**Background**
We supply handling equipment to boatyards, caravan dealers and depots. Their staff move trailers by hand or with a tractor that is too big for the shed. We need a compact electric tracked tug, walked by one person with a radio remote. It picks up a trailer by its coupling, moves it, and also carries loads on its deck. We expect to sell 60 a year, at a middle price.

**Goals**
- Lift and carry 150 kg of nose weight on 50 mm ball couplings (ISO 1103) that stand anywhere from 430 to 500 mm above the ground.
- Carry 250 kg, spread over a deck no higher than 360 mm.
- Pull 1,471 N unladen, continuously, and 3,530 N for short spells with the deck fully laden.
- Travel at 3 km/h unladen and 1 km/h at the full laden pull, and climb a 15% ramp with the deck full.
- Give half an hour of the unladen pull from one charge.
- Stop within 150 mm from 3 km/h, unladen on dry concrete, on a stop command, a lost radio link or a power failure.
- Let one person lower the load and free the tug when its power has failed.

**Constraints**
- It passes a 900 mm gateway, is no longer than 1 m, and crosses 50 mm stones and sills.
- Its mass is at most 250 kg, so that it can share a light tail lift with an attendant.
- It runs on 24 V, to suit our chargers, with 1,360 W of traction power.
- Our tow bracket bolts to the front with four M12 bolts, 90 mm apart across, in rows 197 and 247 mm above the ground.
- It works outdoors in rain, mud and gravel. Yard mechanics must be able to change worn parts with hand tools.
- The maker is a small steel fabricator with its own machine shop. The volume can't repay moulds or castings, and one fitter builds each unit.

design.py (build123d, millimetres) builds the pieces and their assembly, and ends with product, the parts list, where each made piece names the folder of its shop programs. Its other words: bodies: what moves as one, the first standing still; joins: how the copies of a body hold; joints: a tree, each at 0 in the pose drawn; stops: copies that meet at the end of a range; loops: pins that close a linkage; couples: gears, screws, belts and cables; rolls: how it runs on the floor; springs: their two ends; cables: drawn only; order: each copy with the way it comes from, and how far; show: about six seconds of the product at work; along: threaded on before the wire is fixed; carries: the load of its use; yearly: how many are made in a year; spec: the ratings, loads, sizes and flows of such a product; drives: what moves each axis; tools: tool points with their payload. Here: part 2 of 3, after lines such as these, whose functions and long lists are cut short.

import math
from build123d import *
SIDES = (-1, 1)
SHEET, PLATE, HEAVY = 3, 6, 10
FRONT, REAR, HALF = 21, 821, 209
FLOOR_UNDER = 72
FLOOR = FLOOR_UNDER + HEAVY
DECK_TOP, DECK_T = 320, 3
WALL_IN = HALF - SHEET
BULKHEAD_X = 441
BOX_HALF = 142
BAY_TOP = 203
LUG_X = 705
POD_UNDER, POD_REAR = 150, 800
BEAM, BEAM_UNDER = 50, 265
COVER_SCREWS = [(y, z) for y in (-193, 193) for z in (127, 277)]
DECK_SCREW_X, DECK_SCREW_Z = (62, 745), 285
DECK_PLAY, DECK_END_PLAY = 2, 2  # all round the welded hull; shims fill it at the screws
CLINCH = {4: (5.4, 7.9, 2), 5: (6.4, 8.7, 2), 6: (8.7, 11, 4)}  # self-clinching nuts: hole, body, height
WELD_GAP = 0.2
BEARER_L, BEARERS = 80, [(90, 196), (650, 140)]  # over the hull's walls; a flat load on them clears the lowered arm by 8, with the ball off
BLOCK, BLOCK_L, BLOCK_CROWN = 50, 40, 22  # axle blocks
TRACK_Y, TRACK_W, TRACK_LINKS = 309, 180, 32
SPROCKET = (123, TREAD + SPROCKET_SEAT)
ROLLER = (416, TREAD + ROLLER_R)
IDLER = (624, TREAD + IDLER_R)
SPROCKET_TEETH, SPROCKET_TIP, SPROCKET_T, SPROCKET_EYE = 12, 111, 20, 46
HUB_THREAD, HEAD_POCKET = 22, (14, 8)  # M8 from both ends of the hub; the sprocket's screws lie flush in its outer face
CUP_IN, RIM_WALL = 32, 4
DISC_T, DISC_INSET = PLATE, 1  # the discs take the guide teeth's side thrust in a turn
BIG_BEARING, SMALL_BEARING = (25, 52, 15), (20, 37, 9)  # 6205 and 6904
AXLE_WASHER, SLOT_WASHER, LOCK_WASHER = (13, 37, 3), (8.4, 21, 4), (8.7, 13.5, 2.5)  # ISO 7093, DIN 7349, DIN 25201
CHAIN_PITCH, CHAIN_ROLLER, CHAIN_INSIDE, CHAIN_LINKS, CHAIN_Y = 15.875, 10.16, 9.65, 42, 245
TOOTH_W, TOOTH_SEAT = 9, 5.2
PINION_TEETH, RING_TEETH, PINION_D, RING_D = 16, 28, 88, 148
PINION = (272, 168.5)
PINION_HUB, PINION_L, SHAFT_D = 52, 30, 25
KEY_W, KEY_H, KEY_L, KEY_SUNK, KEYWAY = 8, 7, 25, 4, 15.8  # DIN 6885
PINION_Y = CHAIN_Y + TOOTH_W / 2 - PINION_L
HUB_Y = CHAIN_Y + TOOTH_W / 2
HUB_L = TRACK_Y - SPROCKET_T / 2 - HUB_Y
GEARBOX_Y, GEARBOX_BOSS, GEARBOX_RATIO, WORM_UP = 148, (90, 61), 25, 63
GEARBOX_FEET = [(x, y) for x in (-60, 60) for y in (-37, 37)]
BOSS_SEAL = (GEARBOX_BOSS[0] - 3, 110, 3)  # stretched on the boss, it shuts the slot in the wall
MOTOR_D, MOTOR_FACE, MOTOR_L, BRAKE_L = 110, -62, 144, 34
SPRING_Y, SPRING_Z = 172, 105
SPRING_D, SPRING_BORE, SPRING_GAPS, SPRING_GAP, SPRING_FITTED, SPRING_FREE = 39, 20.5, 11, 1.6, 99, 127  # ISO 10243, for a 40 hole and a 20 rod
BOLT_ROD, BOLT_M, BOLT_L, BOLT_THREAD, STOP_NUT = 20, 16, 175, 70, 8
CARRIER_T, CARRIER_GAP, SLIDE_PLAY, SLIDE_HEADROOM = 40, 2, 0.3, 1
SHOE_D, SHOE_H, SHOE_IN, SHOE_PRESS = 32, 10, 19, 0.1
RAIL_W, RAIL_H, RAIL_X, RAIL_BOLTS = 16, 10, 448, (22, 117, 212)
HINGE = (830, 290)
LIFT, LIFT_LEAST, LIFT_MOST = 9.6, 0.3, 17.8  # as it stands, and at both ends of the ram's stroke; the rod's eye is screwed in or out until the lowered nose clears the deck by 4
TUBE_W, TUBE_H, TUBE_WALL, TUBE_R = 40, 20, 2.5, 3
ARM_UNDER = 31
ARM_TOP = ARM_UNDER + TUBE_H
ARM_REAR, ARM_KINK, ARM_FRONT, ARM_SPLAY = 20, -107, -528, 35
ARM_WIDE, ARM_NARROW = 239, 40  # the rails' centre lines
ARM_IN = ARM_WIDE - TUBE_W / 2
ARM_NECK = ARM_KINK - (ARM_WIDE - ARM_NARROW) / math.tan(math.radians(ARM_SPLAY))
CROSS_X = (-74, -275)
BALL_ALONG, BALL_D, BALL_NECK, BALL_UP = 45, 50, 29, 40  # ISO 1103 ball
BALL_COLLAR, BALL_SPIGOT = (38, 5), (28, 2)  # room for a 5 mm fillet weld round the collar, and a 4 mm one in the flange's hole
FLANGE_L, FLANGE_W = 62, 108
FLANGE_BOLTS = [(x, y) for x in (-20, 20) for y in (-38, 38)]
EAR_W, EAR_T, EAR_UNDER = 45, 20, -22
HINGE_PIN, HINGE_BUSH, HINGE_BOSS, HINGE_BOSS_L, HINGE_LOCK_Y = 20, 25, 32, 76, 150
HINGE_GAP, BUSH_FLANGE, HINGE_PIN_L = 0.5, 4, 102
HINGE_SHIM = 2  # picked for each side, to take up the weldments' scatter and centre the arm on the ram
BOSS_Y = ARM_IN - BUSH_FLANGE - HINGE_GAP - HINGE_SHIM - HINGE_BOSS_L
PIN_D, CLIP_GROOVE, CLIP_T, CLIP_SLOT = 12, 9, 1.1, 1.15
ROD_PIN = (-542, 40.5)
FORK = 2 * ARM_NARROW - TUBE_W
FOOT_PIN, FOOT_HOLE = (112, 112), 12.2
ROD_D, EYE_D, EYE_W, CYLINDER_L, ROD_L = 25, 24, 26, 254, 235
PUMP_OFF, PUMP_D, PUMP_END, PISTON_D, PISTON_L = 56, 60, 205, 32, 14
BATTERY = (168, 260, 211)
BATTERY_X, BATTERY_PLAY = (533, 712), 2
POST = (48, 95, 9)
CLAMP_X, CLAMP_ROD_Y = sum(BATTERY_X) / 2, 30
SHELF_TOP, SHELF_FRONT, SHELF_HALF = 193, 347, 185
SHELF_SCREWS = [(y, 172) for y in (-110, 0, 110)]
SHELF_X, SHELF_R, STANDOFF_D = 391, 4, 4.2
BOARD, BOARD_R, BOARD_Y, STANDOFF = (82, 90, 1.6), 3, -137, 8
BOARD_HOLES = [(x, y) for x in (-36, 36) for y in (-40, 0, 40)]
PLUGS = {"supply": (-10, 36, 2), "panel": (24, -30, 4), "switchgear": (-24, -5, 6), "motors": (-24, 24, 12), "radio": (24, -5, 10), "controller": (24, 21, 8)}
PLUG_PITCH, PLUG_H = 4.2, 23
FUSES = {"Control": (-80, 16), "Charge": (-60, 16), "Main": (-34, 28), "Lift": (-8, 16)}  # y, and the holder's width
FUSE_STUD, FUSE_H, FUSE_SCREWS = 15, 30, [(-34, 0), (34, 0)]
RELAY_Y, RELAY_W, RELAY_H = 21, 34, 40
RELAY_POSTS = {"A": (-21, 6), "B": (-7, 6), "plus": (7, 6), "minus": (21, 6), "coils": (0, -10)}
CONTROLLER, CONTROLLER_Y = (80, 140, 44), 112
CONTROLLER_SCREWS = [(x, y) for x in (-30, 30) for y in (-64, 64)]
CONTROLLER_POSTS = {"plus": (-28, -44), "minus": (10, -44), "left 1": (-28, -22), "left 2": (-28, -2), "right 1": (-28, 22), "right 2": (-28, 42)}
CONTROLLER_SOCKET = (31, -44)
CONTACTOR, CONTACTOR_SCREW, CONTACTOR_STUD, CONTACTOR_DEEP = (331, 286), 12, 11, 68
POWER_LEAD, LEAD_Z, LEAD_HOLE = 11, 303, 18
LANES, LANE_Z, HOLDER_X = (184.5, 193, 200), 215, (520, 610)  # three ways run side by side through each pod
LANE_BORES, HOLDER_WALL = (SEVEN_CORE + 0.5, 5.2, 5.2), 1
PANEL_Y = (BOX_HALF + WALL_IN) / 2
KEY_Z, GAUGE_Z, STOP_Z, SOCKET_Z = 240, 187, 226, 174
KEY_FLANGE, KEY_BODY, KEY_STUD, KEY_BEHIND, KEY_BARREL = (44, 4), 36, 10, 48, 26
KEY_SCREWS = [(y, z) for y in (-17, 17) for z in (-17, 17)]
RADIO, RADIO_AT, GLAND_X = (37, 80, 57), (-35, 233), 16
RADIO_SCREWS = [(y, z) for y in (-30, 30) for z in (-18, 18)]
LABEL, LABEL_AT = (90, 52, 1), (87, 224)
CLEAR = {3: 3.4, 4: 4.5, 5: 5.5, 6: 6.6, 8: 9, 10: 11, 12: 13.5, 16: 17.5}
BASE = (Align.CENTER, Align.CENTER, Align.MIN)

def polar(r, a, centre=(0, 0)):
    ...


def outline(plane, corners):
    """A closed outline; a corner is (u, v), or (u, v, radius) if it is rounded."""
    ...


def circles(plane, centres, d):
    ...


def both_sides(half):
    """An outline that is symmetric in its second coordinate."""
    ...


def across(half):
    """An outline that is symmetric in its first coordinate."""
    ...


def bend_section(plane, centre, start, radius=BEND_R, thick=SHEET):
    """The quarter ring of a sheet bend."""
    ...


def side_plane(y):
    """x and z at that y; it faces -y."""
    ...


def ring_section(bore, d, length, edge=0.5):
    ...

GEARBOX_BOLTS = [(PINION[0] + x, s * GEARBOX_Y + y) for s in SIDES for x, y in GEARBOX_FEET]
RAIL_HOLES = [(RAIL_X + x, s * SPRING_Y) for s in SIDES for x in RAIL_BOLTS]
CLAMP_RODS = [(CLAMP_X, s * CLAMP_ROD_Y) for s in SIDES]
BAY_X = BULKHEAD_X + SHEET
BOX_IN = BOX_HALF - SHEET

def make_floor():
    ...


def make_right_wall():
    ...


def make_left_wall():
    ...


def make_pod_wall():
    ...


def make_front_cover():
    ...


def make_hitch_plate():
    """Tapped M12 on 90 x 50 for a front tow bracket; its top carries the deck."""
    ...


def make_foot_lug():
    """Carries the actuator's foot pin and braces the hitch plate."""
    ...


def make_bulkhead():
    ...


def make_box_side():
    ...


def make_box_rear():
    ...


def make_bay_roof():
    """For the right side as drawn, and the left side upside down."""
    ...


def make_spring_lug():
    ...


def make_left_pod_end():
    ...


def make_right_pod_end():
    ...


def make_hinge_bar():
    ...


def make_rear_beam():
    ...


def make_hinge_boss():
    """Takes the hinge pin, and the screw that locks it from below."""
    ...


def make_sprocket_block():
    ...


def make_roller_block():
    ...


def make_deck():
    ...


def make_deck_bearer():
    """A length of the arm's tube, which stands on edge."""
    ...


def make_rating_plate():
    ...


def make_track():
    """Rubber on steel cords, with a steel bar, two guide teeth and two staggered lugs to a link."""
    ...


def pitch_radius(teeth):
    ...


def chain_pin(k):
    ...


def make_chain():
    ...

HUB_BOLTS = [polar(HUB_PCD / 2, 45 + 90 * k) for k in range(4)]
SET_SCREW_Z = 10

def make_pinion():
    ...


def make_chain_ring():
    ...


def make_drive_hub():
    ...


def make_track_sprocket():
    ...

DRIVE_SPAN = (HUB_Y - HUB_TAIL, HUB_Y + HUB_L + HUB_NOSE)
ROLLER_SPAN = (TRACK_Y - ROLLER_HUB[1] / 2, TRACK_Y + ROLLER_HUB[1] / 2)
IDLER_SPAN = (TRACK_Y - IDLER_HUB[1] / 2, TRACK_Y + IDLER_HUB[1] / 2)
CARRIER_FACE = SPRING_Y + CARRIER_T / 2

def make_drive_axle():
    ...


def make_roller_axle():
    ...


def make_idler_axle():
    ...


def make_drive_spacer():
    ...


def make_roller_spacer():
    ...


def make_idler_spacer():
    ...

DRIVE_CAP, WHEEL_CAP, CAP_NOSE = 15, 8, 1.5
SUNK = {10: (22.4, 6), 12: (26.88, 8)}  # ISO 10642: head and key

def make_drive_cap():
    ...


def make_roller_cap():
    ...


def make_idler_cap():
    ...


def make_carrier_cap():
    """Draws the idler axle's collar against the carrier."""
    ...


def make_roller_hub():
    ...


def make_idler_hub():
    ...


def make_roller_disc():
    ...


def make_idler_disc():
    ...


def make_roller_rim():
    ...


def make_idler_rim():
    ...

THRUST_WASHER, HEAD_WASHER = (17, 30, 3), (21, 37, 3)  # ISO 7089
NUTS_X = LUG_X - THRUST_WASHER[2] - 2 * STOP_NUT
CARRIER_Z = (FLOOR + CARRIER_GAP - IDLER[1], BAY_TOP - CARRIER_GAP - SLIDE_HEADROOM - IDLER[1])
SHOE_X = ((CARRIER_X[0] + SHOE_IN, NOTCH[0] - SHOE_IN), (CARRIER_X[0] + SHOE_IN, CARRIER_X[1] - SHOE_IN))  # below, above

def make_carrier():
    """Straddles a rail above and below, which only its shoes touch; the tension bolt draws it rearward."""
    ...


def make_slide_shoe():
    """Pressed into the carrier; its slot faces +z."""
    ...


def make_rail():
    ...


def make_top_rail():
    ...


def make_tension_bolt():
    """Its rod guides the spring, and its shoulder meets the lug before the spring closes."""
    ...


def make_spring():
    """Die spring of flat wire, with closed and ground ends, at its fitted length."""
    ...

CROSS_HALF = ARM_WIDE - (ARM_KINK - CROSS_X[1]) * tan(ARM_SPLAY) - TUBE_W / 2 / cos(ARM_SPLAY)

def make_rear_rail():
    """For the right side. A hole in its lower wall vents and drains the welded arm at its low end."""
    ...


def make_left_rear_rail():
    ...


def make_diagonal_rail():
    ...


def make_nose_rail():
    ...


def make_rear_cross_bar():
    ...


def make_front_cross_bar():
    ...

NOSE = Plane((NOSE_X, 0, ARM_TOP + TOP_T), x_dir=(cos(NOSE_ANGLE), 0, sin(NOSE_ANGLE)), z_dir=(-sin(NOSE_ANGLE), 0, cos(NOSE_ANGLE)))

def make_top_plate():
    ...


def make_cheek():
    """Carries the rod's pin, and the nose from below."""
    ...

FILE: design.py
def make_ear():
    with BuildPart() as ear:
        extrude(outline(Plane.XY, [(ARM_REAR - EAR_W, EAR_UNDER), (ARM_REAR, EAR_UNDER), (ARM_REAR, ARM_UNDER), (ARM_REAR - EAR_W, ARM_UNDER)]), EAR_T / 2, both=True)
        extrude(circles(Plane.XY, [(0, 0)], HINGE_BUSH), EAR_T, both=True, mode=Mode.SUBTRACT)
        chamfer(ear.edges().filter_by(GeomType.CIRCLE), 0.5)
    return ear.part


def make_gusset():
    with BuildPart() as gusset:
        extrude(outline(Plane.XY, [(ARM_REAR - EAR_W, EAR_UNDER + 2), (ARM_REAR - EAR_W, ARM_UNDER), (-140, ARM_UNDER), (-140, ARM_UNDER - 9, 3)]), PLATE)
    return gusset.part


def make_end_plate():
    with BuildPart() as plate:
        extrude(outline(Plane.XY, [(0, EAR_UNDER, 2), (EAR_T, EAR_UNDER, 3), (TUBE_W, 12, 3), (TUBE_W, ARM_TOP, 2), (0, ARM_TOP, 2)]), PLATE / 2, both=True)
    return plate.part


def make_ball_flange():
    with BuildPart() as flange:
        with BuildSketch():
            RectangleRounded(FLANGE_L, FLANGE_W, 10)
            Circle(BALL_SPIGOT[0] / 2 + WELD_GAP, mode=Mode.SUBTRACT)
            with Locations(*FLANGE_BOLTS):
                Circle(CLEAR[8] / 2, mode=Mode.SUBTRACT)
        extrude(amount=PLATE)
    return flange.part


def make_ball():
    r, neck, (collar, high), (spigot, deep) = BALL_D / 2, BALL_NECK / 2, BALL_COLLAR, BALL_SPIGOT
    crown = BALL_UP + math.sqrt(r * r - 9 * 9)
    throat = BALL_UP - math.sqrt(r * r - neck * neck)
    with BuildPart() as ball:
        with BuildSketch(Plane.XZ):
            with BuildLine():
                Polyline((9, crown), (0, crown), (0, -deep), (spigot / 2, -deep), (spigot / 2, 0), (collar / 2, 0), (collar / 2, high), (neck, high + 4), (neck, throat))
                ThreePointArc((neck, throat), (r, BALL_UP), (9, crown))
            make_face()
            for z in (throat, high + 4):
                fillet(vertices().sort_by_distance((neck, z, 0))[0], 4)
        revolve(axis=Axis.Z)
    return ball.part


HINGE_HEAD_Y = ARM_IN + EAR_T + HINGE_GAP + 3
HINGE_HEAD = (30, 12.5)


def make_hinge_bush():
    r, bore, top = HINGE_BUSH / 2 + 0.02, HINGE_PIN / 2 + 0.04, EAR_T - 0.2
    with BuildPart() as bush:
        revolve(outline(Plane.XZ, [(bore + 0.5, -BUSH_FLANGE), (15.5, -BUSH_FLANGE), (16, 0.5 - BUSH_FLANGE), (16, 0), (r, 0), (r, top - 1), (r - 0.5, top), (bore + 0.5, top), (bore, top - 0.5), (bore, 0.5 - BUSH_FLANGE)]), Axis.Z)
    return bush.part


LOCK_GROOVE = (17, 11)


def make_hinge_pin():
    r, groove, waist = HINGE_PIN / 2 - 0.02, HINGE_LOCK_Y - HINGE_HEAD_Y, LOCK_GROOVE[0] / 2
    near, far = groove + LOCK_GROOVE[1] / 2, groove - LOCK_GROOVE[1] / 2
    flats, high = HINGE_HEAD
    with BuildPart() as pin:
        revolve(outline(Plane.XZ, [(0, -HINGE_PIN_L), (r - 1, -HINGE_PIN_L), (r, 1 - HINGE_PIN_L), (r, far), (waist, far), (waist, near), (r, near), (r, 0, 0.6), (18, 0), (18, high - 2), (flats / 2 - 0.5, high), (0, high)]), Axis.Z)
        with BuildSketch(Plane.XY.offset(-HINGE_PIN_L)):
            RegularPolygon(flats / 2, 6, major_radius=False)
        extrude(amount=HINGE_PIN_L + high, mode=Mode.INTERSECT)
    return pin.part


PIN_GRIP = FORK + 2 * PLATE + 0.8


def make_clevis_pin():
    r, groove, end = PIN_D / 2 - 0.03, CLIP_GROOVE / 2, -PIN_GRIP - CLIP_SLOT
    with BuildPart() as pin:
        revolve(outline(Plane.XZ, [(0, end - 4), (r - 1, end - 4), (r, end - 3), (r, end), (groove, end), (groove, -PIN_GRIP), (r, -PIN_GRIP), (r, 0), (8.5, 0), (8.5, 4), (7.5, 5), (0, 5)]), Axis.Z)
    return pin.part


EYE_PLAY = 1  # to each side of both the ram's eyes
EYE_SPACER = (FORK - EYE_W) / 2 - EYE_PLAY


def make_eye_spacer():
    with BuildPart() as spacer:
        revolve(outline(Plane.XZ, ring_section(PIN_D + 0.2, 17, EYE_SPACER, 0.3)), Axis.Z)
    return spacer.part


# ---------------------------------------------------------------- electrics' carriers
BOARD_POSTS = [(SHELF_X + x, BOARD_Y + y) for x, y in BOARD_HOLES]
UNIT_SCREWS = [(SHELF_X + x, CONTROLLER_Y + y) for x, y in CONTROLLER_SCREWS] + [(SHELF_X + x, at + y) for at in (*(y for y, wide in FUSES.values()), RELAY_Y) for x, y in FUSE_SCREWS]
TRAY, TRAY_LIP = 1.5, 16


def make_shelf():
    under, back, foot = SHELF_TOP - SHEET, BULKHEAD_X - SHEET, SHELF_TOP - 36
    with BuildPart() as shelf:
        extrude(outline(Plane.XZ, [(SHELF_FRONT, SHELF_TOP), (BULKHEAD_X, SHELF_TOP, SHELF_R + SHEET), (BULKHEAD_X, foot), (back, foot), (back, under, SHELF_R), (SHELF_FRONT, under)]), SHELF_HALF, both=True)
        extrude(circles(Plane.XY.offset(under), BOARD_POSTS, STANDOFF_D), SHEET, mode=Mode.SUBTRACT)
        extrude(circles(Plane.XY.offset(under), UNIT_SCREWS, CLINCH[4][0]), SHEET, mode=Mode.SUBTRACT)
        extrude(circles(Plane.YZ.offset(back), SHELF_SCREWS, CLINCH[6][0]), SHEET, mode=Mode.SUBTRACT)
    return shelf.part


def make_battery_tray():
    """Three lips stand clear of the largest case; the open side, +x, faces the clamp rods."""
    x, y, root = BATTERY[0] / 2 + BATTERY_PLAY - TRAY, BATTERY[1] / 2 + BATTERY_PLAY - TRAY, 2 * TRAY
    with BuildPart() as tray:
        extrude(outline(Plane.XY, both_sides([(-x, y), (x - 4, y)])), TRAY)
        extrude(bend_section(Plane.XZ, (-x, root), 180, TRAY, TRAY), y - TRAY, both=True)
        extrude(outline(Plane.YZ.offset(-x - TRAY), across([(y - TRAY, root), (y - TRAY, TRAY_LIP, 4)])), -TRAY)
        for s in SIDES:
            extrude(bend_section(Plane.YZ, (s * y, root), 225 + 45 * s, TRAY, TRAY), x - 4, both=True)
            extrude(outline(side_plane(s * (y + TRAY)), across([(x - 4, root), (x - 4, TRAY_LIP, 4)])), -s * TRAY)
    return tray.part


def make_battery_clamp():
    with BuildPart() as clamp:
        with BuildSketch():
            RectangleRounded(50, 2 * CLAMP_ROD_Y + 40, 6)
            with Locations((0, -CLAMP_ROD_Y), (0, CLAMP_ROD_Y)):
                Circle(CLEAR[8] / 2, mode=Mode.SUBTRACT)
        extrude(amount=PLATE)
    return clamp.part


def make_board():
    with BuildPart() as board:
        with BuildSketch():
            RectangleRounded(*BOARD[:2], BOARD_R)
            with Locations(*BOARD_HOLES):
                Circle(1.6, mode=Mode.SUBTRACT)
        extrude(amount=BOARD[2])
    return board.part


# ---------------------------------------------------------------- bought units
GEARBOX_FOOT = FLOOR - PINION[1]
MOTOR_TAIL = MOTOR_FACE - MOTOR_L
MOTOR_LEAD = (MOTOR_FACE - 14, WORM_UP + MOTOR_D / 2 + 7)


def make_gearbox():
    """Worm gearbox about its output axis; the motor points to -x."""
    boss, half = GEARBOX_BOSS
    with BuildPart() as case:
        extrude(circles(Plane.XZ, [(0, 0)], 124), 38, both=True)
        extrude(circles(Plane.XZ, [(0, 0)], boss), half, both=True)
        extrude(outline(Plane.XZ, across([(48, GEARBOX_FOOT + 12), (40, -30)])), 26, both=True)
        extrude(outline(Plane.XY.offset(GEARBOX_FOOT), both_sides([(-72, 48, 8), (72, 48, 8)])), 14)
        extrude(circles(Plane.YZ.offset(MOTOR_FACE), [(0, WORM_UP)], 66), 128)
        extrude(circles(Plane.YZ.offset(MOTOR_FACE), [(0, WORM_UP)], MOTOR_D - 6), 10)
        extrude(circles(Plane.XZ, [(0, 0)], 112), 16, both=True, mode=Mode.SUBTRACT)
        extrude(circles(Plane.XZ, [(0, 0)], 30.1), half, mode=Mode.SUBTRACT, both=True)
        extrude(circles(Plane.YZ.offset(MOTOR_FACE), [(0, WORM_UP)], 17.1), 120, mode=Mode.SUBTRACT)
        extrude(circles(Plane.YZ.offset(-32), [(0, WORM_UP)], 36), 64, mode=Mode.SUBTRACT)
        extrude(circles(Plane.XY.offset(GEARBOX_FOOT), GEARBOX_FEET, 8), 14, mode=Mode.SUBTRACT)
    return case.part


SHAFT_SHOULDER = PINION_Y - GEARBOX_Y


def make_output_shaft():
    """With its worm wheel; the keyway faces +x."""
    end, r = SHAFT_SHOULDER + PINION_L, SHAFT_D / 2 - 0.01
    with BuildPart() as shaft:
        revolve(outline(Plane.XZ, [(0, -58), (15, -58), (15, -15.9), (24, -15.9), (24, -11), (47.5, -11), (47.5, 11), (24, 11), (24, 15.9), (15, 15.9), (15, SHAFT_SHOULDER), (r, SHAFT_SHOULDER), (r, end - 1), (r - 1, end), (4, end), (4, end - 18), (0, end - 20)]), Axis.Z)
        with BuildSketch(Plane.YZ.offset(SHAFT_D / 2 - KEY_SUNK)):
            with Locations((0, SHAFT_SHOULDER + PINION_L / 2)):
                SlotOverall(KEY_L, KEY_W, rotation=90)
        extrude(amount=KEY_H, mode=Mode.SUBTRACT)
    return shaft.part


def make_key():
    with BuildPart() as key:
        with BuildSketch(Plane.YZ):
            SlotOverall(KEY_L, KEY_W, rotation=90)
        extrude(amount=KEY_H)
    return key.part


def make_motor_stator():
    """Along x, with the terminal box on top."""
    r = MOTOR_D / 2
    with BuildPart() as stator:
        revolve(outline(Plane.XY, [(MOTOR_FACE, 8.55), (MOTOR_FACE, r), (MOTOR_FACE - 14, r), (MOTOR_FACE - 14, r - 1.5), (MOTOR_TAIL + 26, r - 1.5), (MOTOR_TAIL + 26, r), (MOTOR_TAIL, r, 4), (MOTOR_TAIL, 8.55),
                                   (MOTOR_TAIL + 10, 8.55), (MOTOR_TAIL + 10, 46), (MOTOR_TAIL + 36, 46), (MOTOR_TAIL + 36, 37), (MOTOR_FACE - 22, 37), (MOTOR_FACE - 22, 46), (MOTOR_FACE - 10, 46), (MOTOR_FACE - 10, 8.55)]), Axis.X)
        extrude(outline(Plane.XY.offset(r - 6), both_sides([(MOTOR_LEAD[0] - 40, 19, 5), (MOTOR_LEAD[0], 19, 5)])), 21)
    return stator.part


def make_motor_rotor():
    """Brake disc, commutator, armature and worm on one shaft."""
    tail = MOTOR_TAIL
    with BuildPart() as rotor:
        revolve(outline(Plane.XY, [(tail - 14, 0), (tail - 14, 8.5), (tail - 8, 8.5), (tail - 8, 36), (tail - 0.5, 36), (tail - 0.5, 8.5), (tail + 10.2, 8.5), (tail + 10.2, 19), (tail + 34, 19), (tail + 34, 36.3), (MOTOR_FACE - 18, 36.3),
                                   (MOTOR_FACE - 18, 12), (MOTOR_FACE - 10.2, 12), (MOTOR_FACE - 10.2, 8.5), (-26, 8.5), (-26, 15), (26, 15), (26, 8.5), (54, 8.5), (54, 0)]), Axis.X)
    return rotor.part


def make_brake():
    """With its gland above, and below its latching hand release and the switch that the lever holds shut while it is home."""
    tail = MOTOR_TAIL
    with BuildPart() as brake:
        revolve(outline(Plane.XY, [(tail, 38), (tail, 48), (tail - 12, 48), (tail - 12, 46), (tail - 14, 46), (tail - 14, 48), (tail - BRAKE_L, 48, 2), (tail - BRAKE_L, 12), (tail - 8.3, 12), (tail - 8.3, 38)]), Axis.X)
        extrude(circles(Plane.XY.offset(44), [(tail - 24, 0)], 12), 10)
        extrude(circles(Plane.XY.offset(-44), [(tail - 24, 0)], 8), -30)
        extrude(circles(Plane.XY.offset(-74), [(tail - 24, 0)], 16), -22)
        extrude(outline(Plane.XY.offset(-44), both_sides([(tail - 21, 6), (tail - 4, 6)])), -24)
    return brake.part


def make_actuator():
    """Electro-hydraulic unit along +x from its foot pin: cylinder, valve block with its lowering screw, and the pump with its motor and tank."""
    half = FORK / 2 - EYE_PLAY
    with BuildPart() as unit:
        extrude(outline(Plane.XZ, [(-16, -16, 15), (30, -16), (30, 16), (-16, 16, 15)]), half, both=True)
        extrude(outline(Plane.XZ, [(30, 24, 4), (30, -24), (62, -PUMP_OFF - 26, 8), (96, -PUMP_OFF - 26), (96, 24, 4)]), half, both=True)
        extrude(outline(Plane.YZ.offset(96), across([(half, -22, 10), (half, 22, 10)])), CYLINDER_L - 122)
        extrude(outline(Plane.YZ.offset(CYLINDER_L - 26), across([(half, -30, 8), (half, 30, 8)])), 12)
        extrude(circles(Plane.YZ.offset(CYLINDER_L - 14), [(0, 0)], 2 * half - 1), 14)
        extrude(circles(Plane.YZ.offset(CYLINDER_L - 14), [(y, z) for y in (-11, 11) for z in (-23, 23)], 9), 6)
        extrude(circles(Plane.YZ.offset(96), [(0, -PUMP_OFF)], PUMP_D), PUMP_END - 96)
        with BuildSketch(Plane.XY.offset(24)):
            with Locations((62, 0)):
                RegularPolygon(6.5, 6, major_radius=False)
        extrude(amount=8)
        bottom = reach(LIFT_LEAST) - ROD_L
        extrude(circles(Plane.YZ.offset(bottom), [(0, 0)], ROD_D + 0.1), CYLINDER_L, mode=Mode.SUBTRACT)
        extrude(circles(Plane.YZ.offset(bottom), [(0, 0)], PISTON_D + 0.1), reach(LIFT_MOST) - ROD_L + PISTON_L - bottom, mode=Mode.SUBTRACT)
        extrude(circles(Plane.XZ, [(0, 0)], PIN_D), FORK, both=True, mode=Mode.SUBTRACT)
    return unit.part


def make_actuator_rod():
    """From its threaded eye and lock nut, along -x, to the piston."""
    with BuildPart() as rod:
        extrude(circles(Plane.YZ.offset(-ROD_L), [(0, 0)], PISTON_D), PISTON_L)
        extrude(circles(Plane.YZ.offset(-24), [(0, 0)], ROD_D), 24 - ROD_L)
        with BuildSketch(Plane.YZ.offset(-24)):
            RegularPolygon(11, 6, major_radius=False)
        extrude(amount=8)
        extrude(outline(Plane.XZ, both_sides([(-17, EYE_D / 2 - 3), (0, EYE_D / 2 - 3)])), EYE_W / 2 - 4, both=True)
        extrude(circles(Plane.XZ, [(0, 0)], EYE_D), EYE_W / 2, both=True)
        extrude(circles(Plane.XZ, [(0, 0)], PIN_D), EYE_W, both=True, mode=Mode.SUBTRACT)
    return rod.part


def make_battery():
    """With a carrying handle that folds flat over a finger well in the lid."""
    long, wide, high = BATTERY
    with BuildPart() as battery:
        extrude(outline(Plane.XY, both_sides([(-long / 2, wide / 2, 6), (long / 2, wide / 2, 6)])), high)
        fillet(battery.edges().group_by(Axis.Z)[0], 2)
        lid = Plane.XY.offset(high)
        extrude(outline(lid, both_sides([(-60, 60, 10), (20, 60, 10)])), -30, mode=Mode.SUBTRACT)
        extrude(outline(lid, both_sides([(-30, 60), (-10, 60)])), -8)
        extrude(circles(lid, [(POST[0], s * POST[1]) for s in SIDES], 2 * POST[2]), POST[2] + 5)
    return battery.part


def make_terminal_boot():
    """Stretched over a battery's post; the lead leaves toward +x."""
    post, high, mouth = POST[2], POST[2] + 5, POWER_LEAD / 2 + 0.2
    with BuildPart() as boot:
        revolve(outline(Plane.XZ, [(post - 0.3, 0), (post + 2, 0), (post + 2, high + 3, 2), (0, high + 3), (0, high), (post - 0.3, high)]), Axis.Z)
        extrude(outline(Plane.YZ, across([(mouth, 0), (mouth, high + 0.5, 4)])), 2 * post, mode=Mode.SUBTRACT)
    return boot.part


def make_lead_holder():
    """About its middle way; the large way lies toward -y."""
    rise, ways = LANE_Z - BAY_TOP - SHEET, [y - LANES[1] for y in LANES]
    inner, outer, top = ways[0] - LANE_BORES[0] / 2 - HOLDER_WALL, ways[2] + LANE_BORES[2] / 2 + HOLDER_WALL, rise + LANE_BORES[0] / 2 + 2
    with BuildPart() as holder:
        extrude(outline(Plane.XY, across([(10, inner), (10, outer)])), 2)
        extrude(outline(Plane.YZ, [(inner, 0), (outer, 0), (outer, top, 2), (inner, top, 2)]), 4, both=True)
        for y, bore in zip(ways, LANE_BORES):
            extrude(circles(Plane.YZ, [(y, rise)], bore), 4, both=True, mode=Mode.SUBTRACT)
    return holder.part


def make_controller():
    long, wide, high = CONTROLLER
    with BuildPart() as unit:
        extrude(outline(Plane.XY, both_sides([(-long / 2, wide / 2, 4), (long / 2, wide / 2, 4)])), 4)
        extrude(outline(Plane.XY.offset(4), both_sides([(-long / 2, wide / 2 - 14, 3), (long / 2, wide / 2 - 14, 3)])), high - 12)
        with Locations(*[(x, 10, high - 8) for x in range(-12, 37, 8)]):
            Box(2.5, 70, 8, align=BASE)
        extrude(circles(Plane.XY.offset(high - 8), list(CONTROLLER_POSTS.values()), 14), 8)
        with Locations((*CONTROLLER_SOCKET, high - 8)):
            Box(11, 16, 8, align=BASE)
        extrude(circles(Plane.XY, CONTROLLER_SCREWS, CLEAR[4]), 4, mode=Mode.SUBTRACT)
    return unit.part


def make_fuse_holder(wide):
    with BuildPart() as holder:
        extrude(outline(Plane.XY, both_sides([(-40, wide / 2, 5), (40, wide / 2, 5)])), 4)
        extrude(outline(Plane.XY.offset(4), both_sides([(-28, wide / 2, 3), (28, wide / 2, 3)])), 14)
        with Locations((0, 0, 18)):
            Box(12, 12, 8, align=BASE)
        extrude(circles(Plane.XY.offset(18), [(s * FUSE_STUD, 0) for s in SIDES], 14), FUSE_H - 18)
        extrude(circles(Plane.XY, FUSE_SCREWS, CLEAR[4]), 4, mode=Mode.SUBTRACT)
    return holder.part


def make_lift_relay():
    half = RELAY_W / 2
    with BuildPart() as relay:
        extrude(outline(Plane.XY, both_sides([(-40, half, 5), (40, half, 5)])), 4)
        extrude(outline(Plane.XY.offset(4), both_sides([(-28, half, 3), (28, half, 3)])), RELAY_H - 12)
        extrude(circles(Plane.XY.offset(RELAY_H - 8), list(RELAY_POSTS.values()), 10), 8)
        extrude(circles(Plane.XY, FUSE_SCREWS, CLEAR[4]), 4, mode=Mode.SUBTRACT)
    return relay.part


def make_contactor():
    """From the wall, along +y; its two studs face inward, one above the other."""
    with BuildPart() as unit:
        extrude(outline(Plane.XZ, both_sides([(-25, 20, 2), (25, 20, 2)])), -12)
        extrude(circles(side_plane(12), [(0, 0)], 38), -24)
        extrude(outline(side_plane(36), both_sides([(-22, 20, 3), (22, 20, 3)])), -18)
        extrude(circles(side_plane(54), [(0, s * CONTACTOR_STUD) for s in SIDES], 14), 54 - CONTACTOR_DEEP)
        extrude(circles(Plane.XZ, [(s * CONTACTOR_SCREW, 0) for s in SIDES], 5), -9, mode=Mode.SUBTRACT)
    return unit.part


def make_receiver():
    """From the wall, along +x, with its cable gland on the left, and its lid with a lamp."""
    deep, wide, high = RADIO
    lid, seam = 8, 0.8
    face = lambda x, inset: outline(Plane.YZ.offset(x), both_sides([(inset - wide / 2, high / 2 - inset, 2), (wide / 2 - inset, high / 2 - inset, 2)]))
    with BuildPart() as box:
        extrude(face(0, 0), deep - lid - seam)
        extrude(face(0, seam), deep)
        extrude(face(deep - lid, 0), lid)
        with BuildSketch(side_plane(-wide / 2)):
            with Locations((GLAND_X, 0)):
                RegularPolygon(13.5, 6)
        extrude(amount=5)
        extrude(circles(side_plane(-wide / 2 - 5), [(GLAND_X, 0)], 23), 20)
        fillet(box.edges().sort_by(Axis.Y)[0], 5)
        extrude(circles(Plane.YZ.offset(deep), [(12 - wide / 2, high / 2 - 7)], 5), 1.5)
        extrude(circles(Plane.YZ, RADIO_SCREWS, 4), 9, mode=Mode.SUBTRACT)
    return box.part


PANEL_BEHIND = 34
DISPLAY, DISPLAY_AT = (32, 30, 1.2), 4


def panel_body(front):
    """A 22 mm panel fitting on z = 0: its threaded barrel and terminals behind, and the half section in front."""
    with BuildPart() as fitting:
        revolve(outline(Plane.XZ, [(0, -PANEL_BEHIND), (9.5, -PANEL_BEHIND), (9.5, -15), (11, -14), (11, 0)] + front), Axis.Z)
    return fitting.part


KEY_STEM, KEY_PIN, KEY_PIN_IN = (10, 18), (3, 16), 12  # turned to on, the key's cross pin lies behind the barrel's bayonet


def make_key_switch():
    """The battery isolator: its flange lies on z = 0, its body and two studs behind."""
    (wide, thick), back = KEY_FLANGE, 12 - KEY_BEHIND
    with BuildPart() as switch:
        revolve(outline(Plane.XZ, [(0, back), (KEY_BODY / 2, back, 1), (KEY_BODY / 2, 0), (14, 0), (14, 14), (12.5, 15), (12.5, KEY_BARREL, 2), (0, KEY_BARREL)]), Axis.Z)
        extrude(outline(Plane.XY, both_sides([(-wide / 2, wide / 2, 5), (wide / 2, wide / 2, 5)])), thick)
        extrude(circles(Plane.XY.offset(back), [(s * KEY_STUD, 0) for s in SIDES], 13), -12)
        extrude(circles(Plane.XY, KEY_SCREWS, CLEAR[4]), thick, mode=Mode.SUBTRACT)
        extrude(circles(Plane.XY.offset(KEY_BARREL), [(0, 0)], KEY_STEM[0] + 0.1), -KEY_STEM[1], mode=Mode.SUBTRACT)
        with Locations((0, 0, KEY_BARREL - KEY_PIN_IN)):
            Cylinder(KEY_PIN[1] / 2 + 0.5, KEY_PIN[0] + 0.1, mode=Mode.SUBTRACT)
    return switch.part


def make_switch_key():
    with BuildPart() as key:
        revolve(outline(Plane.XZ, [(0, 0), (9, 0), (9, 6, 2), (0, 6)]), Axis.Z)
        extrude(outline(Plane.XZ, across([(5, 6), (11, 14, 4), (11, 33, 8)])), 2, both=True)
        extrude(circles(Plane.XY, [(0, 0)], KEY_STEM[0]), -KEY_STEM[1])
        extrude(circles(Plane.XZ, [(0, -KEY_PIN_IN)], KEY_PIN[0]), KEY_PIN[1] / 2, both=True)
    return key.part


def make_stop_switch():
    return panel_body([(14.5, 0), (14.5, 16, 2), (0, 16)])


def make_stop_mushroom():
    with BuildPart() as head:
        revolve(outline(Plane.XZ, [(0, 0), (7, 0), (7, 15), (20, 15, 2), (20, 29, 6), (0, 32)]), Axis.Z)
    return head.part


def make_charge_socket():
    """With a rectangular shroud round its two sunken poles, and the plunger of its inhibit contact, which the charger's plug presses open."""
    barrel = panel_body([(0, 0)])
    with BuildPart() as socket:
        add(barrel)
        extrude(outline(Plane.XY, both_sides([(-19, 16, 2), (19, 16, 2)])), 12)
        extrude(outline(Plane.XY.offset(3), both_sides([(-12, 8, 1), (12, 8, 1)])), 9, mode=Mode.SUBTRACT)
        extrude(circles(Plane.XY.offset(3), [(s * 4, 0) for s in SIDES], 4), -9, mode=Mode.SUBTRACT)
        extrude(circles(Plane.XY.offset(3), [(0, 5)], 3), 4)
    return socket.part


def make_gauge():
    with BuildPart() as gauge:
        revolve(outline(Plane.XZ, [(0, -PANEL_BEHIND), (24, -PANEL_BEHIND), (24, -15), (26, -14), (26, 0), (29, 0), (29, 6, 3), (0, 6)]), Axis.Z)
        with Locations((0, 0, DISPLAY_AT)):
            Box(*DISPLAY, align=BASE, mode=Mode.SUBTRACT)
            Box(DISPLAY[0] - 2, DISPLAY[1] - 2, 2 * DISPLAY[2], align=BASE, mode=Mode.SUBTRACT)
    return gauge.part


def make_gauge_display():
    with BuildPart() as display:
        Box(*DISPLAY, align=BASE)
    return display.part


def make_plug(ways):
    """Keyed header with its latched plug."""
    long = PLUG_PITCH * ways / 2 + 1.2
    with BuildPart() as plug:
        Box(9.6, long, 12.8, align=BASE)
        Box(8.8, long - 0.8, PLUG_H, align=BASE)
        with Locations((5.5, 0, 8)):
            Box(2.4, 3.4, 13, align=BASE)
    return plug.part


def make_ring(bore, d, high):
    with BuildPart() as ring:
        Cylinder(d / 2, high, align=BASE)
        Cylinder(bore / 2, high, align=BASE, mode=Mode.SUBTRACT)
    return ring.part


def make_grommet(bore, hole):
    """For a 3 mm wall that lies on z = 0."""
    lip = hole / 2 + 2.5
    with BuildPart() as grommet:
        revolve(outline(Plane.XZ, [(bore / 2, -2), (hole / 2 - 0.5, -2), (hole / 2 + 0.7, -0.5), (hole / 2 + 0.7, 0), (hole / 2, 0), (hole / 2, SHEET), (lip, SHEET), (lip, SHEET + 2, 1), (bore / 2, SHEET + 2)]), Axis.Z)
    return grommet.part


# ---------------------------------------------------------------- standard parts
HEX = {8: (13, 5.3), 12: (18, 7.5), 16: (24, 10), 20: (30, 12.5), 22: (27, 6)}
SOCKET = {3: (5.5, 2.5), 4: (7, 3), 6: (10, 5), 8: (13, 6)}
BUTTON = {5: (9.5, 2.75, 3), 6: (10.5, 3.3, 4)}
WASHER = {8: (8.4, 16, 1.6), 12: (13, 24, 2.5), 16: THRUST_WASHER, 20: HEAD_WASHER}


def shank_section(d, length):
    return [(0, -length), (d / 2 - 0.5, -length), (d / 2, 0.5 - length), (d / 2, 0)]


def hexagon(z, flats):
    with BuildSketch(Plane.XY.offset(z)) as shape:
        RegularPolygon(flats / 2, 6, major_radius=False)
    return shape.sketch


def make_hex_bolt(d, length):
    flats, high = HEX[d]
    with BuildPart() as bolt:
        revolve(outline(Plane.XZ, shank_section(d, length) + [(0.6 * flats, 0), (0.6 * flats, 0.8 * high), (0.48 * flats, high), (0, high)]), Axis.Z)
        extrude(hexagon(-length, flats), length + high, mode=Mode.INTERSECT)
    return bolt.part


def make_cap_screw(d, length):
    head, key = SOCKET[d]
    with BuildPart() as screw:
        revolve(outline(Plane.XZ, shank_section(d, length) + [(head / 2, 0), (head / 2, 0.9 * d), (0.45 * head, d), (0, d)]), Axis.Z)
        extrude(hexagon(0.45 * d, key), d, mode=Mode.SUBTRACT)
    return screw.part


def make_button_screw(d, length):
    head, high, key = BUTTON[d]
    with BuildPart() as screw:
        revolve(outline(Plane.XZ, shank_section(d, length) + [(head / 2, 0), (head / 2, 0.3 * high), (0.3 * head, high, 2), (0, high)]), Axis.Z)
        extrude(hexagon(0.35 * high, key), d, mode=Mode.SUBTRACT)
    return screw.part


def make_sunk_screw(d, length):
    head, key = SUNK[d]
    with BuildPart() as screw:
        revolve(outline(Plane.XZ, shank_section(d, length)[:3] + [(d / 2, (d - head) / 2), (head / 2, 0), (0, 0)]), Axis.Z)
        extrude(hexagon(0, key), -4.4, mode=Mode.SUBTRACT)
    return screw.part


def make_set_screw(d, length):
    with BuildPart() as screw:
        revolve(outline(Plane.XZ, shank_section(d, length) + [(0, 0)]), Axis.Z)
        extrude(hexagon(0, d / 2), -d / 2, mode=Mode.SUBTRACT)
    return screw.part


def make_stud(d, length):
    with BuildPart() as stud:
        revolve(outline(Plane.XZ, shank_section(d, length) + [(0, 0)]), Axis.Z)
    return stud.part


def make_nut(d, high, collar=0):
    with BuildPart() as nut:
        extrude(hexagon(0, HEX[d][0]), high)
        if collar:
            extrude(circles(Plane.XY.offset(high), [(0, 0)], 0.9 * HEX[d][0]), collar)
        Hole(d / 2)
    return nut.part


def make_clinch_nut(d):
    hole, body, high = CLINCH[d]
    with BuildPart() as nut:
        revolve(outline(Plane.XZ, [(d / 2, -0.9), (hole / 2, -0.9), (hole / 2, 0), (body / 2, 0), (body / 2, high), (d / 2, high)]), Axis.Z)
    return nut.part


def make_e_clip():
    with BuildPart() as clip:
        with BuildSketch():
            Circle(9.25)
            Circle(CLIP_GROOVE / 2, mode=Mode.SUBTRACT)
            with Locations((6, 0)):
                Rectangle(12, 7.6, mode=Mode.SUBTRACT)
        extrude(amount=CLIP_T)
    return clip.part


def bearing_part(size):
    return size[0] + 0.32 * (size[1] - size[0])


def make_inner_ring(size):
    with BuildPart() as ring:
        revolve(outline(Plane.XZ, ring_section(size[0], bearing_part(size), size[2], 0.5)), Axis.Z)
    return ring.part


def make_outer_ring(size):
    """With its seals."""
    inner, r, w = bearing_part(size) / 2 + 0.3, size[1] / 2, size[2]
    lip = r - 0.13 * (size[1] - size[0])
    with BuildPart() as ring:
        revolve(outline(Plane.XZ, [(inner, 0.5), (lip, 0.5), (lip, 0), (r - 0.5, 0), (r, 0.5), (r, w - 0.5), (r - 0.5, w), (lip, w), (lip, w - 0.5), (inner, w - 0.5)]), Axis.Z)
    return ring.part


# ---------------------------------------------------------------- places
def outward(s, at, y):
    """At x, z on side s, with the piece's z pointing out of that side."""
    return Pos(at[0], s * y, at[1]) * Rot(-90 * s, 0, 0)


def inward(s, at, y):
    return Pos(at[0], s * y, at[1]) * Rot(90 * s, 0, 0)


def upright(y0, y1):
    """For a plate that is drawn in x and z, and stands between y0 and y1."""
    return Pos(0, max(y0, y1), 0) * Rot(90, 0, 0)


def rearward(x, y=0, z=0):
    """The piece's z points to the rear; its x and y lie along y and z."""
    return Location(Plane.YZ.offset(x)) * Pos(y, z)


def forward(x, y, z):
    return Pos(x, y, z) * Rot(0, -90, 0)


def from_below(x, y, z):
    return Pos(x, y, z) * Rot(180, 0, 0)


def turned_over(s):
    """For a member that serves the right side as drawn, and the left side upside down."""
    return Rot(90 - 90 * s, 0, 0)


ARM = Pos(HINGE[0], 0, HINGE[1]) * Rot(0, LIFT, 0)
ARM_MID = ARM * Pos(0, 0, ARM_UNDER + TUBE_H / 2)
BALL_SEAT = ARM * Location(NOSE) * Pos(-BALL_ALONG, 0, 0)
BALL_CENTRE = tuple((BALL_SEAT * Pos(0, 0, PLATE + BALL_UP)).position)
EYE = (ARM * Pos(ROD_PIN[0], 0, ROD_PIN[1])).position
LEAN = math.degrees(math.atan2(EYE.Z - FOOT_PIN[1], EYE.X - FOOT_PIN[0]))
ACTUATOR = Pos(FOOT_PIN[0], 0, FOOT_PIN[1]) * Rot(0, -LEAN, 0)
PINION_TURN = min((chain_pin(k) for k in range(CHAIN_LINKS)), key=lambda p: math.dist(p[0], polar(pitch_radius(PINION_TEETH), 20, PINION)))[1] + 3 * 360 / PINION_TEETH
SPRING_X = LUG_X + HEAVY
BATTERY_TOP = FLOOR + TRAY + BATTERY[2]
BOARD_TOP = SHELF_TOP + STANDOFF - SHEET + BOARD[2]


def reach(angle):
    """Pin to pin of the actuator, with the arm at that angle."""
    eye = (Pos(HINGE[0], 0, HINGE[1]) * Rot(0, angle, 0) * Pos(ROD_PIN[0], 0, ROD_PIN[1])).position
    return math.dist((eye.X, eye.Z), FOOT_PIN)


def on_shaft(s, y):
    return outward(s, PINION, y) * Rot(0, 0, -s * PINION_TURN)


def gearmotor(s, up=0):
    return Pos(PINION[0], s * GEARBOX_Y, PINION[1] + up)


def on_board(name):
    return Pos(SHELF_X + PLUGS[name][0], BOARD_Y + PLUGS[name][1], BOARD_TOP)


def shoe_places(s):
    return [Pos(IDLER[0] + x, s * SPRING_Y, IDLER[1] + z - way * SHOE_H) * turned_over(way) for z, shoes, way in zip(CARRIER_Z, SHOE_X, SIDES) for x in shoes]


def bearing_places(s, at, span, size):
    return [outward(s, at, y) for y in (span[0], span[1] - size[2])]


def cup_places(s, at, inset):
    return [inward(s, at, TRACK_Y - CUP_IN - inset), outward(s, at, TRACK_Y + CUP_IN + inset)]


BIG_PLACES = [p for at, span in ((SPROCKET, DRIVE_SPAN), (IDLER, IDLER_SPAN)) for s in SIDES for p in bearing_places(s, at, span, BIG_BEARING)]
SMALL_PLACES = [p for s in SIDES for p in bearing_places(s, ROLLER, ROLLER_SPAN, SMALL_BEARING)]
AXLE_ENDS = [(s, at, WALL_IN - BLOCK) for at in (SPROCKET, ROLLER) for s in SIDES]
CARRIER_CAP_Y = CARRIER_FACE - CARRIER_T + CAP_NOSE
PIN_PLACES = [outward(-1, FOOT_PIN, FORK / 2 + PLATE), ARM * outward(-1, ROD_PIN, FORK / 2 + PLATE)]
PANEL_PLACES = [(PANEL_Y, STOP_Z), (PANEL_Y, SOCKET_Z)]
BOOT_PLACES = [Pos(BATTERY_X[k] + way * POST[0], s * POST[1], BATTERY_TOP) * Rot(0, 0, turn) for k, way, s, turn in ((0, 1, -1, 180), (0, 1, 1, 0), (1, -1, 1, 180), (1, -1, -1, 90))]

if __name__ == "__main__":
    pod_wall, box_side, bay_roof, spring_lug, hinge_bar, hinge_boss, foot_lug = make_pod_wall(), make_box_side(), make_bay_roof(), make_spring_lug(), make_hinge_bar(), make_hinge_boss(), make_foot_lug()
    sprocket_block, roller_block, rail, top_rail, carrier, spring = make_sprocket_block(), make_roller_block(), make_rail(), make_top_rail(), make_carrier(), make_spring()
    slide_shoe, tension_bolt, stop_nut, carrier_cap = make_slide_shoe(), make_tension_bolt(), make_nut(BOLT_M, STOP_NUT), make_carrier_cap()
    track, chain, pinion, chain_ring, drive_hub, track_sprocket = make_track(), make_chain(), make_pinion(), make_chain_ring(), make_drive_hub(), make_track_sprocket()
    drive_axle, roller_axle, idler_axle = make_drive_axle(), make_roller_axle(), make_idler_axle()
    drive_spacer, roller_spacer, idler_spacer = make_drive_spacer(), make_roller_spacer(), make_idler_spacer()
    drive_cap, roller_cap, idler_cap = make_drive_cap(), make_roller_cap(), make_idler_cap()
    roller_hub, roller_disc, roller_rim, idler_hub, idler_disc, idler_rim = make_roller_hub(), make_roller_disc(), make_roller_rim(), make_idler_hub(), make_idler_disc(), make_idler_rim()
    big_inner, big_outer, small_inner, small_outer = make_inner_ring(BIG_BEARING), make_outer_ring(BIG_BEARING), make_inner_ring(SMALL_BEARING), make_outer_ring(SMALL_BEARING)
    gearbox, output_shaft, key, stator, rotor, brake = make_gearbox(), make_output_shaft(), make_key(), make_motor_stator(), make_motor_rotor(), make_brake()
    diagonal_rail, nose_rail, cheek, ear, gusset, end_plate = make_diagonal_rail(), make_nose_rail(), make_cheek(), make_ear(), make_gusset(), make_end_plate()
    hinge_bush, hinge_pin, clevis_pin, eye_spacer, e_clip = make_hinge_bush(), make_hinge_pin(), make_clevis_pin(), make_eye_spacer(), make_e_clip()
    battery, battery_tray, stud, lock_nut, panel_nut = make_battery(), make_battery_tray(), make_stud(8, 240), make_nut(8, 6.8, 2.4), make_nut(22, HEX[22][1])
    clinch4, clinch5, clinch6, boot, lead_holder = *(make_clinch_nut(d) for d in CLINCH), make_terminal_boot(), make_lead_holder()
    deck_bearer, deck_shim, hinge_shim, boss_seal = make_deck_bearer(), make_ring(6.1, 12, DECK_PLAY), make_ring(20.1, 28, HINGE_SHIM), make_ring(*BOSS_SEAL)
    washer8, washer12, washer16, washer20, axle_washer, slot_washer, lock_washer = (make_ring(*size) for size in (*WASHER.values(), AXLE_WASHER, SLOT_WASHER, LOCK_WASHER))
    bolt8x16, bolt8x20, bolt8x25, bolt12x20, bolt12x35 = make_hex_bolt(8, 16), make_hex_bolt(8, 20), make_hex_bolt(8, 25), make_hex_bolt(12, 20), make_hex_bolt(12, 35)
    screw3, screw4, screw6, screw8, sunk10, sunk12, set6 = make_cap_screw(3, 6), make_cap_screw(4, 10), make_cap_screw(6, 20), make_cap_screw(8, 30), make_sunk_screw(10, 25), make_sunk_screw(12, 25), make_set_screw(6, 10)
    button5, button6, standoff, lead_grommet = make_button_screw(5, 10), make_button_screw(6, 12), make_ring(3, STANDOFF_D, STANDOFF), make_grommet(POWER_LEAD + 1, LEAD_HOLE)

    assembly = Compound(children=[
        Pos(0, 0, FLOOR_UNDER) * make_floor(),  # Floor-1
        Location() * make_left_wall(),  # Left wall-1
        Location() * make_right_wall(),  # Right wall-1
        *[upright(s * WALL_IN, s * HALF) * pod_wall for s in SIDES],  # Pod wall
        rearward(FRONT) * make_front_cover(),  # Front cover-1
        rearward(FRONT + SHEET) * make_hitch_plate(),  # Hitch plate-1
        *[upright(s * FORK / 2, s * (FORK / 2 + PLATE)) * foot_lug for s in SIDES],  # Foot lug
        rearward(BULKHEAD_X) * make_bulkhead(),  # Bulkhead-1
        *[upright(s * BOX_IN, s * BOX_HALF) * box_side for s in SIDES],  # Box side
        Location() * make_box_rear(),  # Box rear-1
        *[Pos(0, s * PANEL_Y, BAY_TOP + SHEET / 2) * turned_over(s) * Pos(0, 0, -SHEET / 2) * bay_roof for s in SIDES],  # Bay roof
        *[Pos(LUG_X + HEAVY / 2, 0, 0) * Rot(0, 0, 90 - 90 * s) * rearward(-HEAVY / 2) * spring_lug for s in SIDES],  # Spring lug
        Pos(0, -PANEL_Y, 0) * make_left_pod_end(),  # Left pod end-1
        Pos(0, PANEL_Y, 0) * make_right_pod_end(),  # Right pod end-1
        *[upright(s * (HALF - HEAVY), s * HALF) * hinge_bar for s in SIDES],  # Hinge bar
        Pos(POD_REAR + BEAM / 2, 0, BEAM_UNDER + BEAM / 2) * make_rear_beam(),  # Rear beam-1
        *[outward(s, HINGE, BOSS_Y) * Rot(0, 0, 90 * s) * hinge_boss for s in SIDES],  # Hinge boss
        *[Pos(SPROCKET[0], s * (WALL_IN - BLOCK / 2), FLOOR) * sprocket_block for s in SIDES],  # Sprocket block
        *[Pos(ROLLER[0], s * (WALL_IN - BLOCK / 2), FLOOR) * roller_block for s in SIDES],  # Roller block
        Location() * make_deck(),  # Deck-1
        *[Pos(x, s * y, DECK_TOP + TUBE_W / 2) * Rot(90, 0, 0) * deck_bearer for x, y in BEARERS for s in SIDES],  # Deck bearer
        *[outward(s, (x, DECK_SCREW_Z), HALF + DECK_PLAY + DECK_T) * button6 for s in SIDES for x in DECK_SCREW_X],  # Deck screw
        *[outward(s, (x, DECK_SCREW_Z), HALF) * deck_shim for s in SIDES for x in DECK_SCREW_X],  # Deck shim
        *[forward(FRONT, y, z) * button5 for y, z in COVER_SCREWS],  # Cover screw
        *[rearward(FRONT + 2 * SHEET, y, z) * clinch5 for y, z in COVER_SCREWS],  # Cover nut
        *[inward(s, (DECK_SCREW_X[0], DECK_SCREW_Z), WALL_IN) * clinch6 for s in SIDES],  # Deck nut
        rearward(REAR, *LABEL_AT) * make_rating_plate(),  # Rating plate-1

        *[Pos(0, s * TRACK_Y, 0) * track for s in SIDES],  # Track
        *[outward(s, SPROCKET, WALL_IN) * drive_axle for s in SIDES],  # Drive axle
        *[outward(s, ROLLER, WALL_IN) * roller_axle for s in SIDES],  # Roller axle
        *[outward(s, IDLER, CARRIER_FACE) * idler_axle for s in SIDES],  # Idler axle
        *[inward(s, at, y) * axle_washer for s, at, y in AXLE_ENDS],  # Axle washer
        *[inward(s, at, y - AXLE_WASHER[2]) * bolt12x20 for s, at, y in AXLE_ENDS],  # Axle bolt
        *[place * big_inner for place in BIG_PLACES],  # Bearing inner ring
        *[place * big_outer for place in BIG_PLACES],  # Bearing outer ring
        *[place * small_inner for place in SMALL_PLACES],  # Roller bearing inner ring
        *[place * small_outer for place in SMALL_PLACES],  # Roller bearing outer ring
        *[outward(s, SPROCKET, DRIVE_SPAN[0] + BIG_BEARING[2]) * drive_spacer for s in SIDES],  # Drive spacer
        *[outward(s, ROLLER, ROLLER_SPAN[0] + SMALL_BEARING[2]) * roller_spacer for s in SIDES],  # Roller spacer
        *[outward(s, IDLER, IDLER_SPAN[0] + BIG_BEARING[2]) * idler_spacer for s in SIDES],  # Idler spacer
        *[outward(s, SPROCKET, HUB_Y) * drive_hub for s in SIDES],  # Drive hub
        *[outward(s, SPROCKET, HUB_Y - TOOTH_W) * chain_ring for s in SIDES],  # Chain ring
        *[outward(s, SPROCKET, HUB_Y + HUB_L) * track_sprocket for s in SIDES],  # Track sprocket
        *[inward(s, SPROCKET, HUB_Y - TOOTH_W) * Pos(*p) * lock_washer for s in SIDES for p in HUB_BOLTS],  # Hub washer
        *[inward(s, SPROCKET, HUB_Y - TOOTH_W - LOCK_WASHER[2]) * Pos(*p) * screw8 for s in SIDES for p in HUB_BOLTS],  # Hub screw
        *[outward(s, SPROCKET, HUB_Y + HUB_L + SPROCKET_T - HEAD_POCKET[1]) * Pos(*p) * screw8 for s in SIDES for p in HUB_BOLTS],  # Sprocket screw
        *[outward(s, SPROCKET, DRIVE_SPAN[1]) * drive_cap for s in SIDES],  # Drive cap
        *[outward(s, SPROCKET, DRIVE_SPAN[1] + DRIVE_CAP) * washer12 for s in SIDES],  # Cap washer
        *[outward(s, SPROCKET, DRIVE_SPAN[1] + DRIVE_CAP + WASHER[12][2]) * bolt12x35 for s in SIDES],  # Cap bolt
        *[outward(s, ROLLER, TRACK_Y) * roller_hub for s in SIDES],  # Roller hub
        *[place * roller_disc for s in SIDES for place in cup_places(s, ROLLER, DISC_INSET)],  # Roller disc
        *[place * roller_rim for s in SIDES for place in cup_places(s, ROLLER, 0)],  # Roller rim
        *[outward(s, ROLLER, ROLLER_SPAN[1]) * roller_cap for s in SIDES],  # Roller cap
        *[outward(s, IDLER, TRACK_Y) * idler_hub for s in SIDES],  # Idler hub
        *[place * idler_disc for s in SIDES for place in cup_places(s, IDLER, DISC_INSET)],  # Idler disc
        *[place * idler_rim for s in SIDES for place in cup_places(s, IDLER, 0)],  # Idler rim
        *[outward(s, IDLER, IDLER_SPAN[1]) * idler_cap for s in SIDES],  # Idler cap
        *[outward(s, at, span[1] + WHEEL_CAP) * sunk10 for at, span in ((ROLLER, ROLLER_SPAN), (IDLER, IDLER_SPAN)) for s in SIDES],  # Wheel screw

        *[Pos(IDLER[0], s * SPRING_Y, IDLER[1]) * carrier for s in SIDES],  # Carrier
        *[place * slide_shoe for s in SIDES for place in shoe_places(s)],  # Slide shoe
        *[inward(s, IDLER, CARRIER_CAP_Y) * carrier_cap for s in SIDES],  # Carrier cap
        *[inward(s, IDLER, CARRIER_CAP_Y - WHEEL_CAP) * sunk12 for s in SIDES],  # Carrier screw
        *[Pos(RAIL_X, s * SPRING_Y, FLOOR) * rail for s in SIDES],  # Rail
        *[Pos(RAIL_X, s * SPRING_Y, BAY_TOP - RAIL_H) * top_rail for s in SIDES],  # Top rail
        *[from_below(x, y, FLOOR_UNDER) * washer8 for x, y in RAIL_HOLES + GEARBOX_BOLTS],  # Floor washer
        *[from_below(x, y, FLOOR_UNDER - WASHER[8][2]) * bolt8x20 for x, y in RAIL_HOLES],  # Floor bolt
        *[from_below(x, y, FLOOR_UNDER - WASHER[8][2]) * bolt8x25 for x, y in GEARBOX_BOLTS],  # Gearbox bolt
        *[Pos(x, y, BAY_TOP + SHEET) * slot_washer for x, y in RAIL_HOLES],  # Roof washer
        *[Pos(x, y, BAY_TOP + SHEET + SLOT_WASHER[2]) * bolt8x16 for x, y in RAIL_HOLES],  # Roof bolt
        *[rearward(SPRING_X, s * SPRING_Y, SPRING_Z) * spring for s in SIDES],  # Track spring
        *[rearward(SPRING_X + SPRING_FITTED, s * SPRING_Y, SPRING_Z) * washer20 for s in SIDES],  # Spring washer
        *[rearward(SPRING_X + SPRING_FITTED + HEAD_WASHER[2], s * SPRING_Y, SPRING_Z) * Rot(0, 0, 30) * tension_bolt for s in SIDES],  # Tension bolt
        *[rearward(NUTS_X + k * STOP_NUT, s * SPRING_Y, SPRING_Z) * stop_nut for s in SIDES for k in (0, 1)],  # Stop nut
        *[forward(LUG_X, s * SPRING_Y, SPRING_Z) * washer16 for s in SIDES],  # Thrust washer

        *[gearmotor(s) * gearbox for s in SIDES],  # Gearbox
        *[on_shaft(s, GEARBOX_Y) * output_shaft for s in SIDES],  # Output shaft
        *[gearmotor(s, WORM_UP) * stator for s in SIDES],  # Motor stator
        *[gearmotor(s, WORM_UP) * rotor for s in SIDES],  # Motor rotor
        *[gearmotor(s, WORM_UP) * brake for s in SIDES],  # Brake
        *[inward(s, PINION, WALL_IN) * boss_seal for s in SIDES],  # Boss seal
        *[on_shaft(s, PINION_Y + PINION_L / 2) * Pos(SHAFT_D / 2 - KEY_SUNK, 0, 0) * key for s in SIDES],  # Shaft key
        *[on_shaft(s, PINION_Y) * pinion for s in SIDES],  # Pinion
        *[on_shaft(s, PINION_Y + SET_SCREW_Z) * Pos(SHAFT_D / 2 - KEY_SUNK + KEY_H + 10, 0, 0) * Rot(0, 90, 0) * set6 for s in SIDES],  # Set screw
        *[Pos(0, s * CHAIN_Y, 0) * chain for s in SIDES],  # Chain

        ARM_MID * Pos(ARM_KINK, -ARM_WIDE) * make_left_rear_rail(),  # Left rear rail-1
        ARM_MID * Pos(ARM_KINK, ARM_WIDE) * make_rear_rail(),  # Rear rail-1
        *[ARM_MID * turned_over(s) * Pos(ARM_NECK, ARM_NARROW) * Rot(0, 0, ARM_SPLAY) * Rot(180, 0, 0) * diagonal_rail for s in SIDES],  # Diagonal rail
        *[ARM_MID * turned_over(s) * Pos(ARM_FRONT, ARM_NARROW) * nose_rail for s in SIDES],  # Nose rail
        ARM_MID * Pos(CROSS_X[0], -ARM_IN) * Rot(0, 0, 90) * make_rear_cross_bar(),  # Rear cross bar-1
        ARM_MID * Pos(CROSS_X[1], -CROSS_HALF) * Rot(0, 0, 90) * make_front_cross_bar(),  # Front cross bar-1
        ARM * make_top_plate(),  # Top plate-1
        *[ARM * upright(s * FORK / 2, s * (FORK / 2 + PLATE)) * cheek for s in SIDES],  # Cheek
        *[ARM * upright(s * (ARM_IN + EAR_T / 2), s * (ARM_IN + EAR_T / 2)) * ear for s in SIDES],  # Ear
        *[ARM * upright(s * ARM_IN, s * (ARM_IN + PLATE)) * gusset for s in SIDES],  # Gusset
        *[ARM * Pos(ARM_REAR + PLATE / 2, s * ARM_IN, 0) * Rot(0, 0, 90 - 90 * s) * rearward(0) * end_plate for s in SIDES],  # End plate
        *[ARM * outward(s, (0, 0), ARM_IN) * hinge_bush for s in SIDES],  # Hinge bush
        *[outward(s, HINGE, BOSS_Y + HINGE_BOSS_L) * hinge_shim for s in SIDES],  # Hinge shim
        *[outward(s, HINGE, HINGE_HEAD_Y - WASHER[20][2]) * washer20 for s in SIDES],  # Hinge washer
        *[outward(s, HINGE, HINGE_HEAD_Y) * Rot(0, 0, 30) * hinge_pin for s in SIDES],  # Hinge pin
        *[from_below(HINGE[0], s * HINGE_LOCK_Y, HINGE[1] - LOCK_GROOVE[0] / 2 - 20) * screw6 for s in SIDES],  # Lock bolt
        BALL_SEAT * make_ball_flange(),  # Ball flange-1
        BALL_SEAT * Pos(0, 0, PLATE) * make_ball(),  # Tow ball-1
        *[BALL_SEAT * Pos(x, y, PLATE) * washer8 for x, y in FLANGE_BOLTS],  # Flange washer
        *[BALL_SEAT * Pos(x, y, PLATE + WASHER[8][2]) * bolt8x16 for x, y in FLANGE_BOLTS],  # Flange bolt
        ACTUATOR * make_actuator(),  # Actuator-1
        ACTUATOR * Pos(reach(LIFT), 0, 0) * make_actuator_rod(),  # Actuator rod-1
        *[place * clevis_pin for place in PIN_PLACES],  # Clevis pin
        *[place * Pos(0, 0, -PIN_GRIP - CLIP_T) * Rot(0, 0, 90 * s) * e_clip for s, place in zip(SIDES, PIN_PLACES)],  # Pin clip
        *[ARM * outward(s, ROD_PIN, FORK / 2 - EYE_SPACER) * eye_spacer for s in SIDES],  # Eye spacer

        *[Pos(x, 0, FLOOR) * Rot(0, 0, 180 * k) * battery_tray for k, x in enumerate(BATTERY_X)],  # Battery tray
        *[Pos(x, 0, FLOOR + TRAY) * Rot(0, 0, 180 * k) * battery for k, x in enumerate(BATTERY_X)],  # Battery
        Pos(CLAMP_X, 0, BATTERY_TOP) * make_battery_clamp(),  # Battery clamp-1
        *[Pos(x, y, FLOOR_UNDER + 240) * stud for x, y in CLAMP_RODS],  # Clamp rod
        *[Pos(x, y, BATTERY_TOP + PLATE) * lock_nut for x, y in CLAMP_RODS],  # Clamp nut
        *[place * boot for place in BOOT_PLACES],  # Terminal boot
        *[Pos(x, s * LANES[1], BAY_TOP + SHEET) * Rot(0, 0, 90 - 90 * s) * lead_holder for s in SIDES for x in HOLDER_X],  # Lead holder
        Location() * make_shelf(),  # Shelf-1
        *[forward(BULKHEAD_X - SHEET, y, z) * clinch6 for y, z in SHELF_SCREWS],  # Shelf nut
        *[rearward(BAY_X, y, z) * button6 for y, z in SHELF_SCREWS],  # Shelf screw
        *[Pos(x, y, SHELF_TOP - SHEET) * standoff for x, y in BOARD_POSTS],  # Standoff
        Pos(SHELF_X, BOARD_Y, BOARD_TOP - BOARD[2]) * make_board(),  # Interface board-1
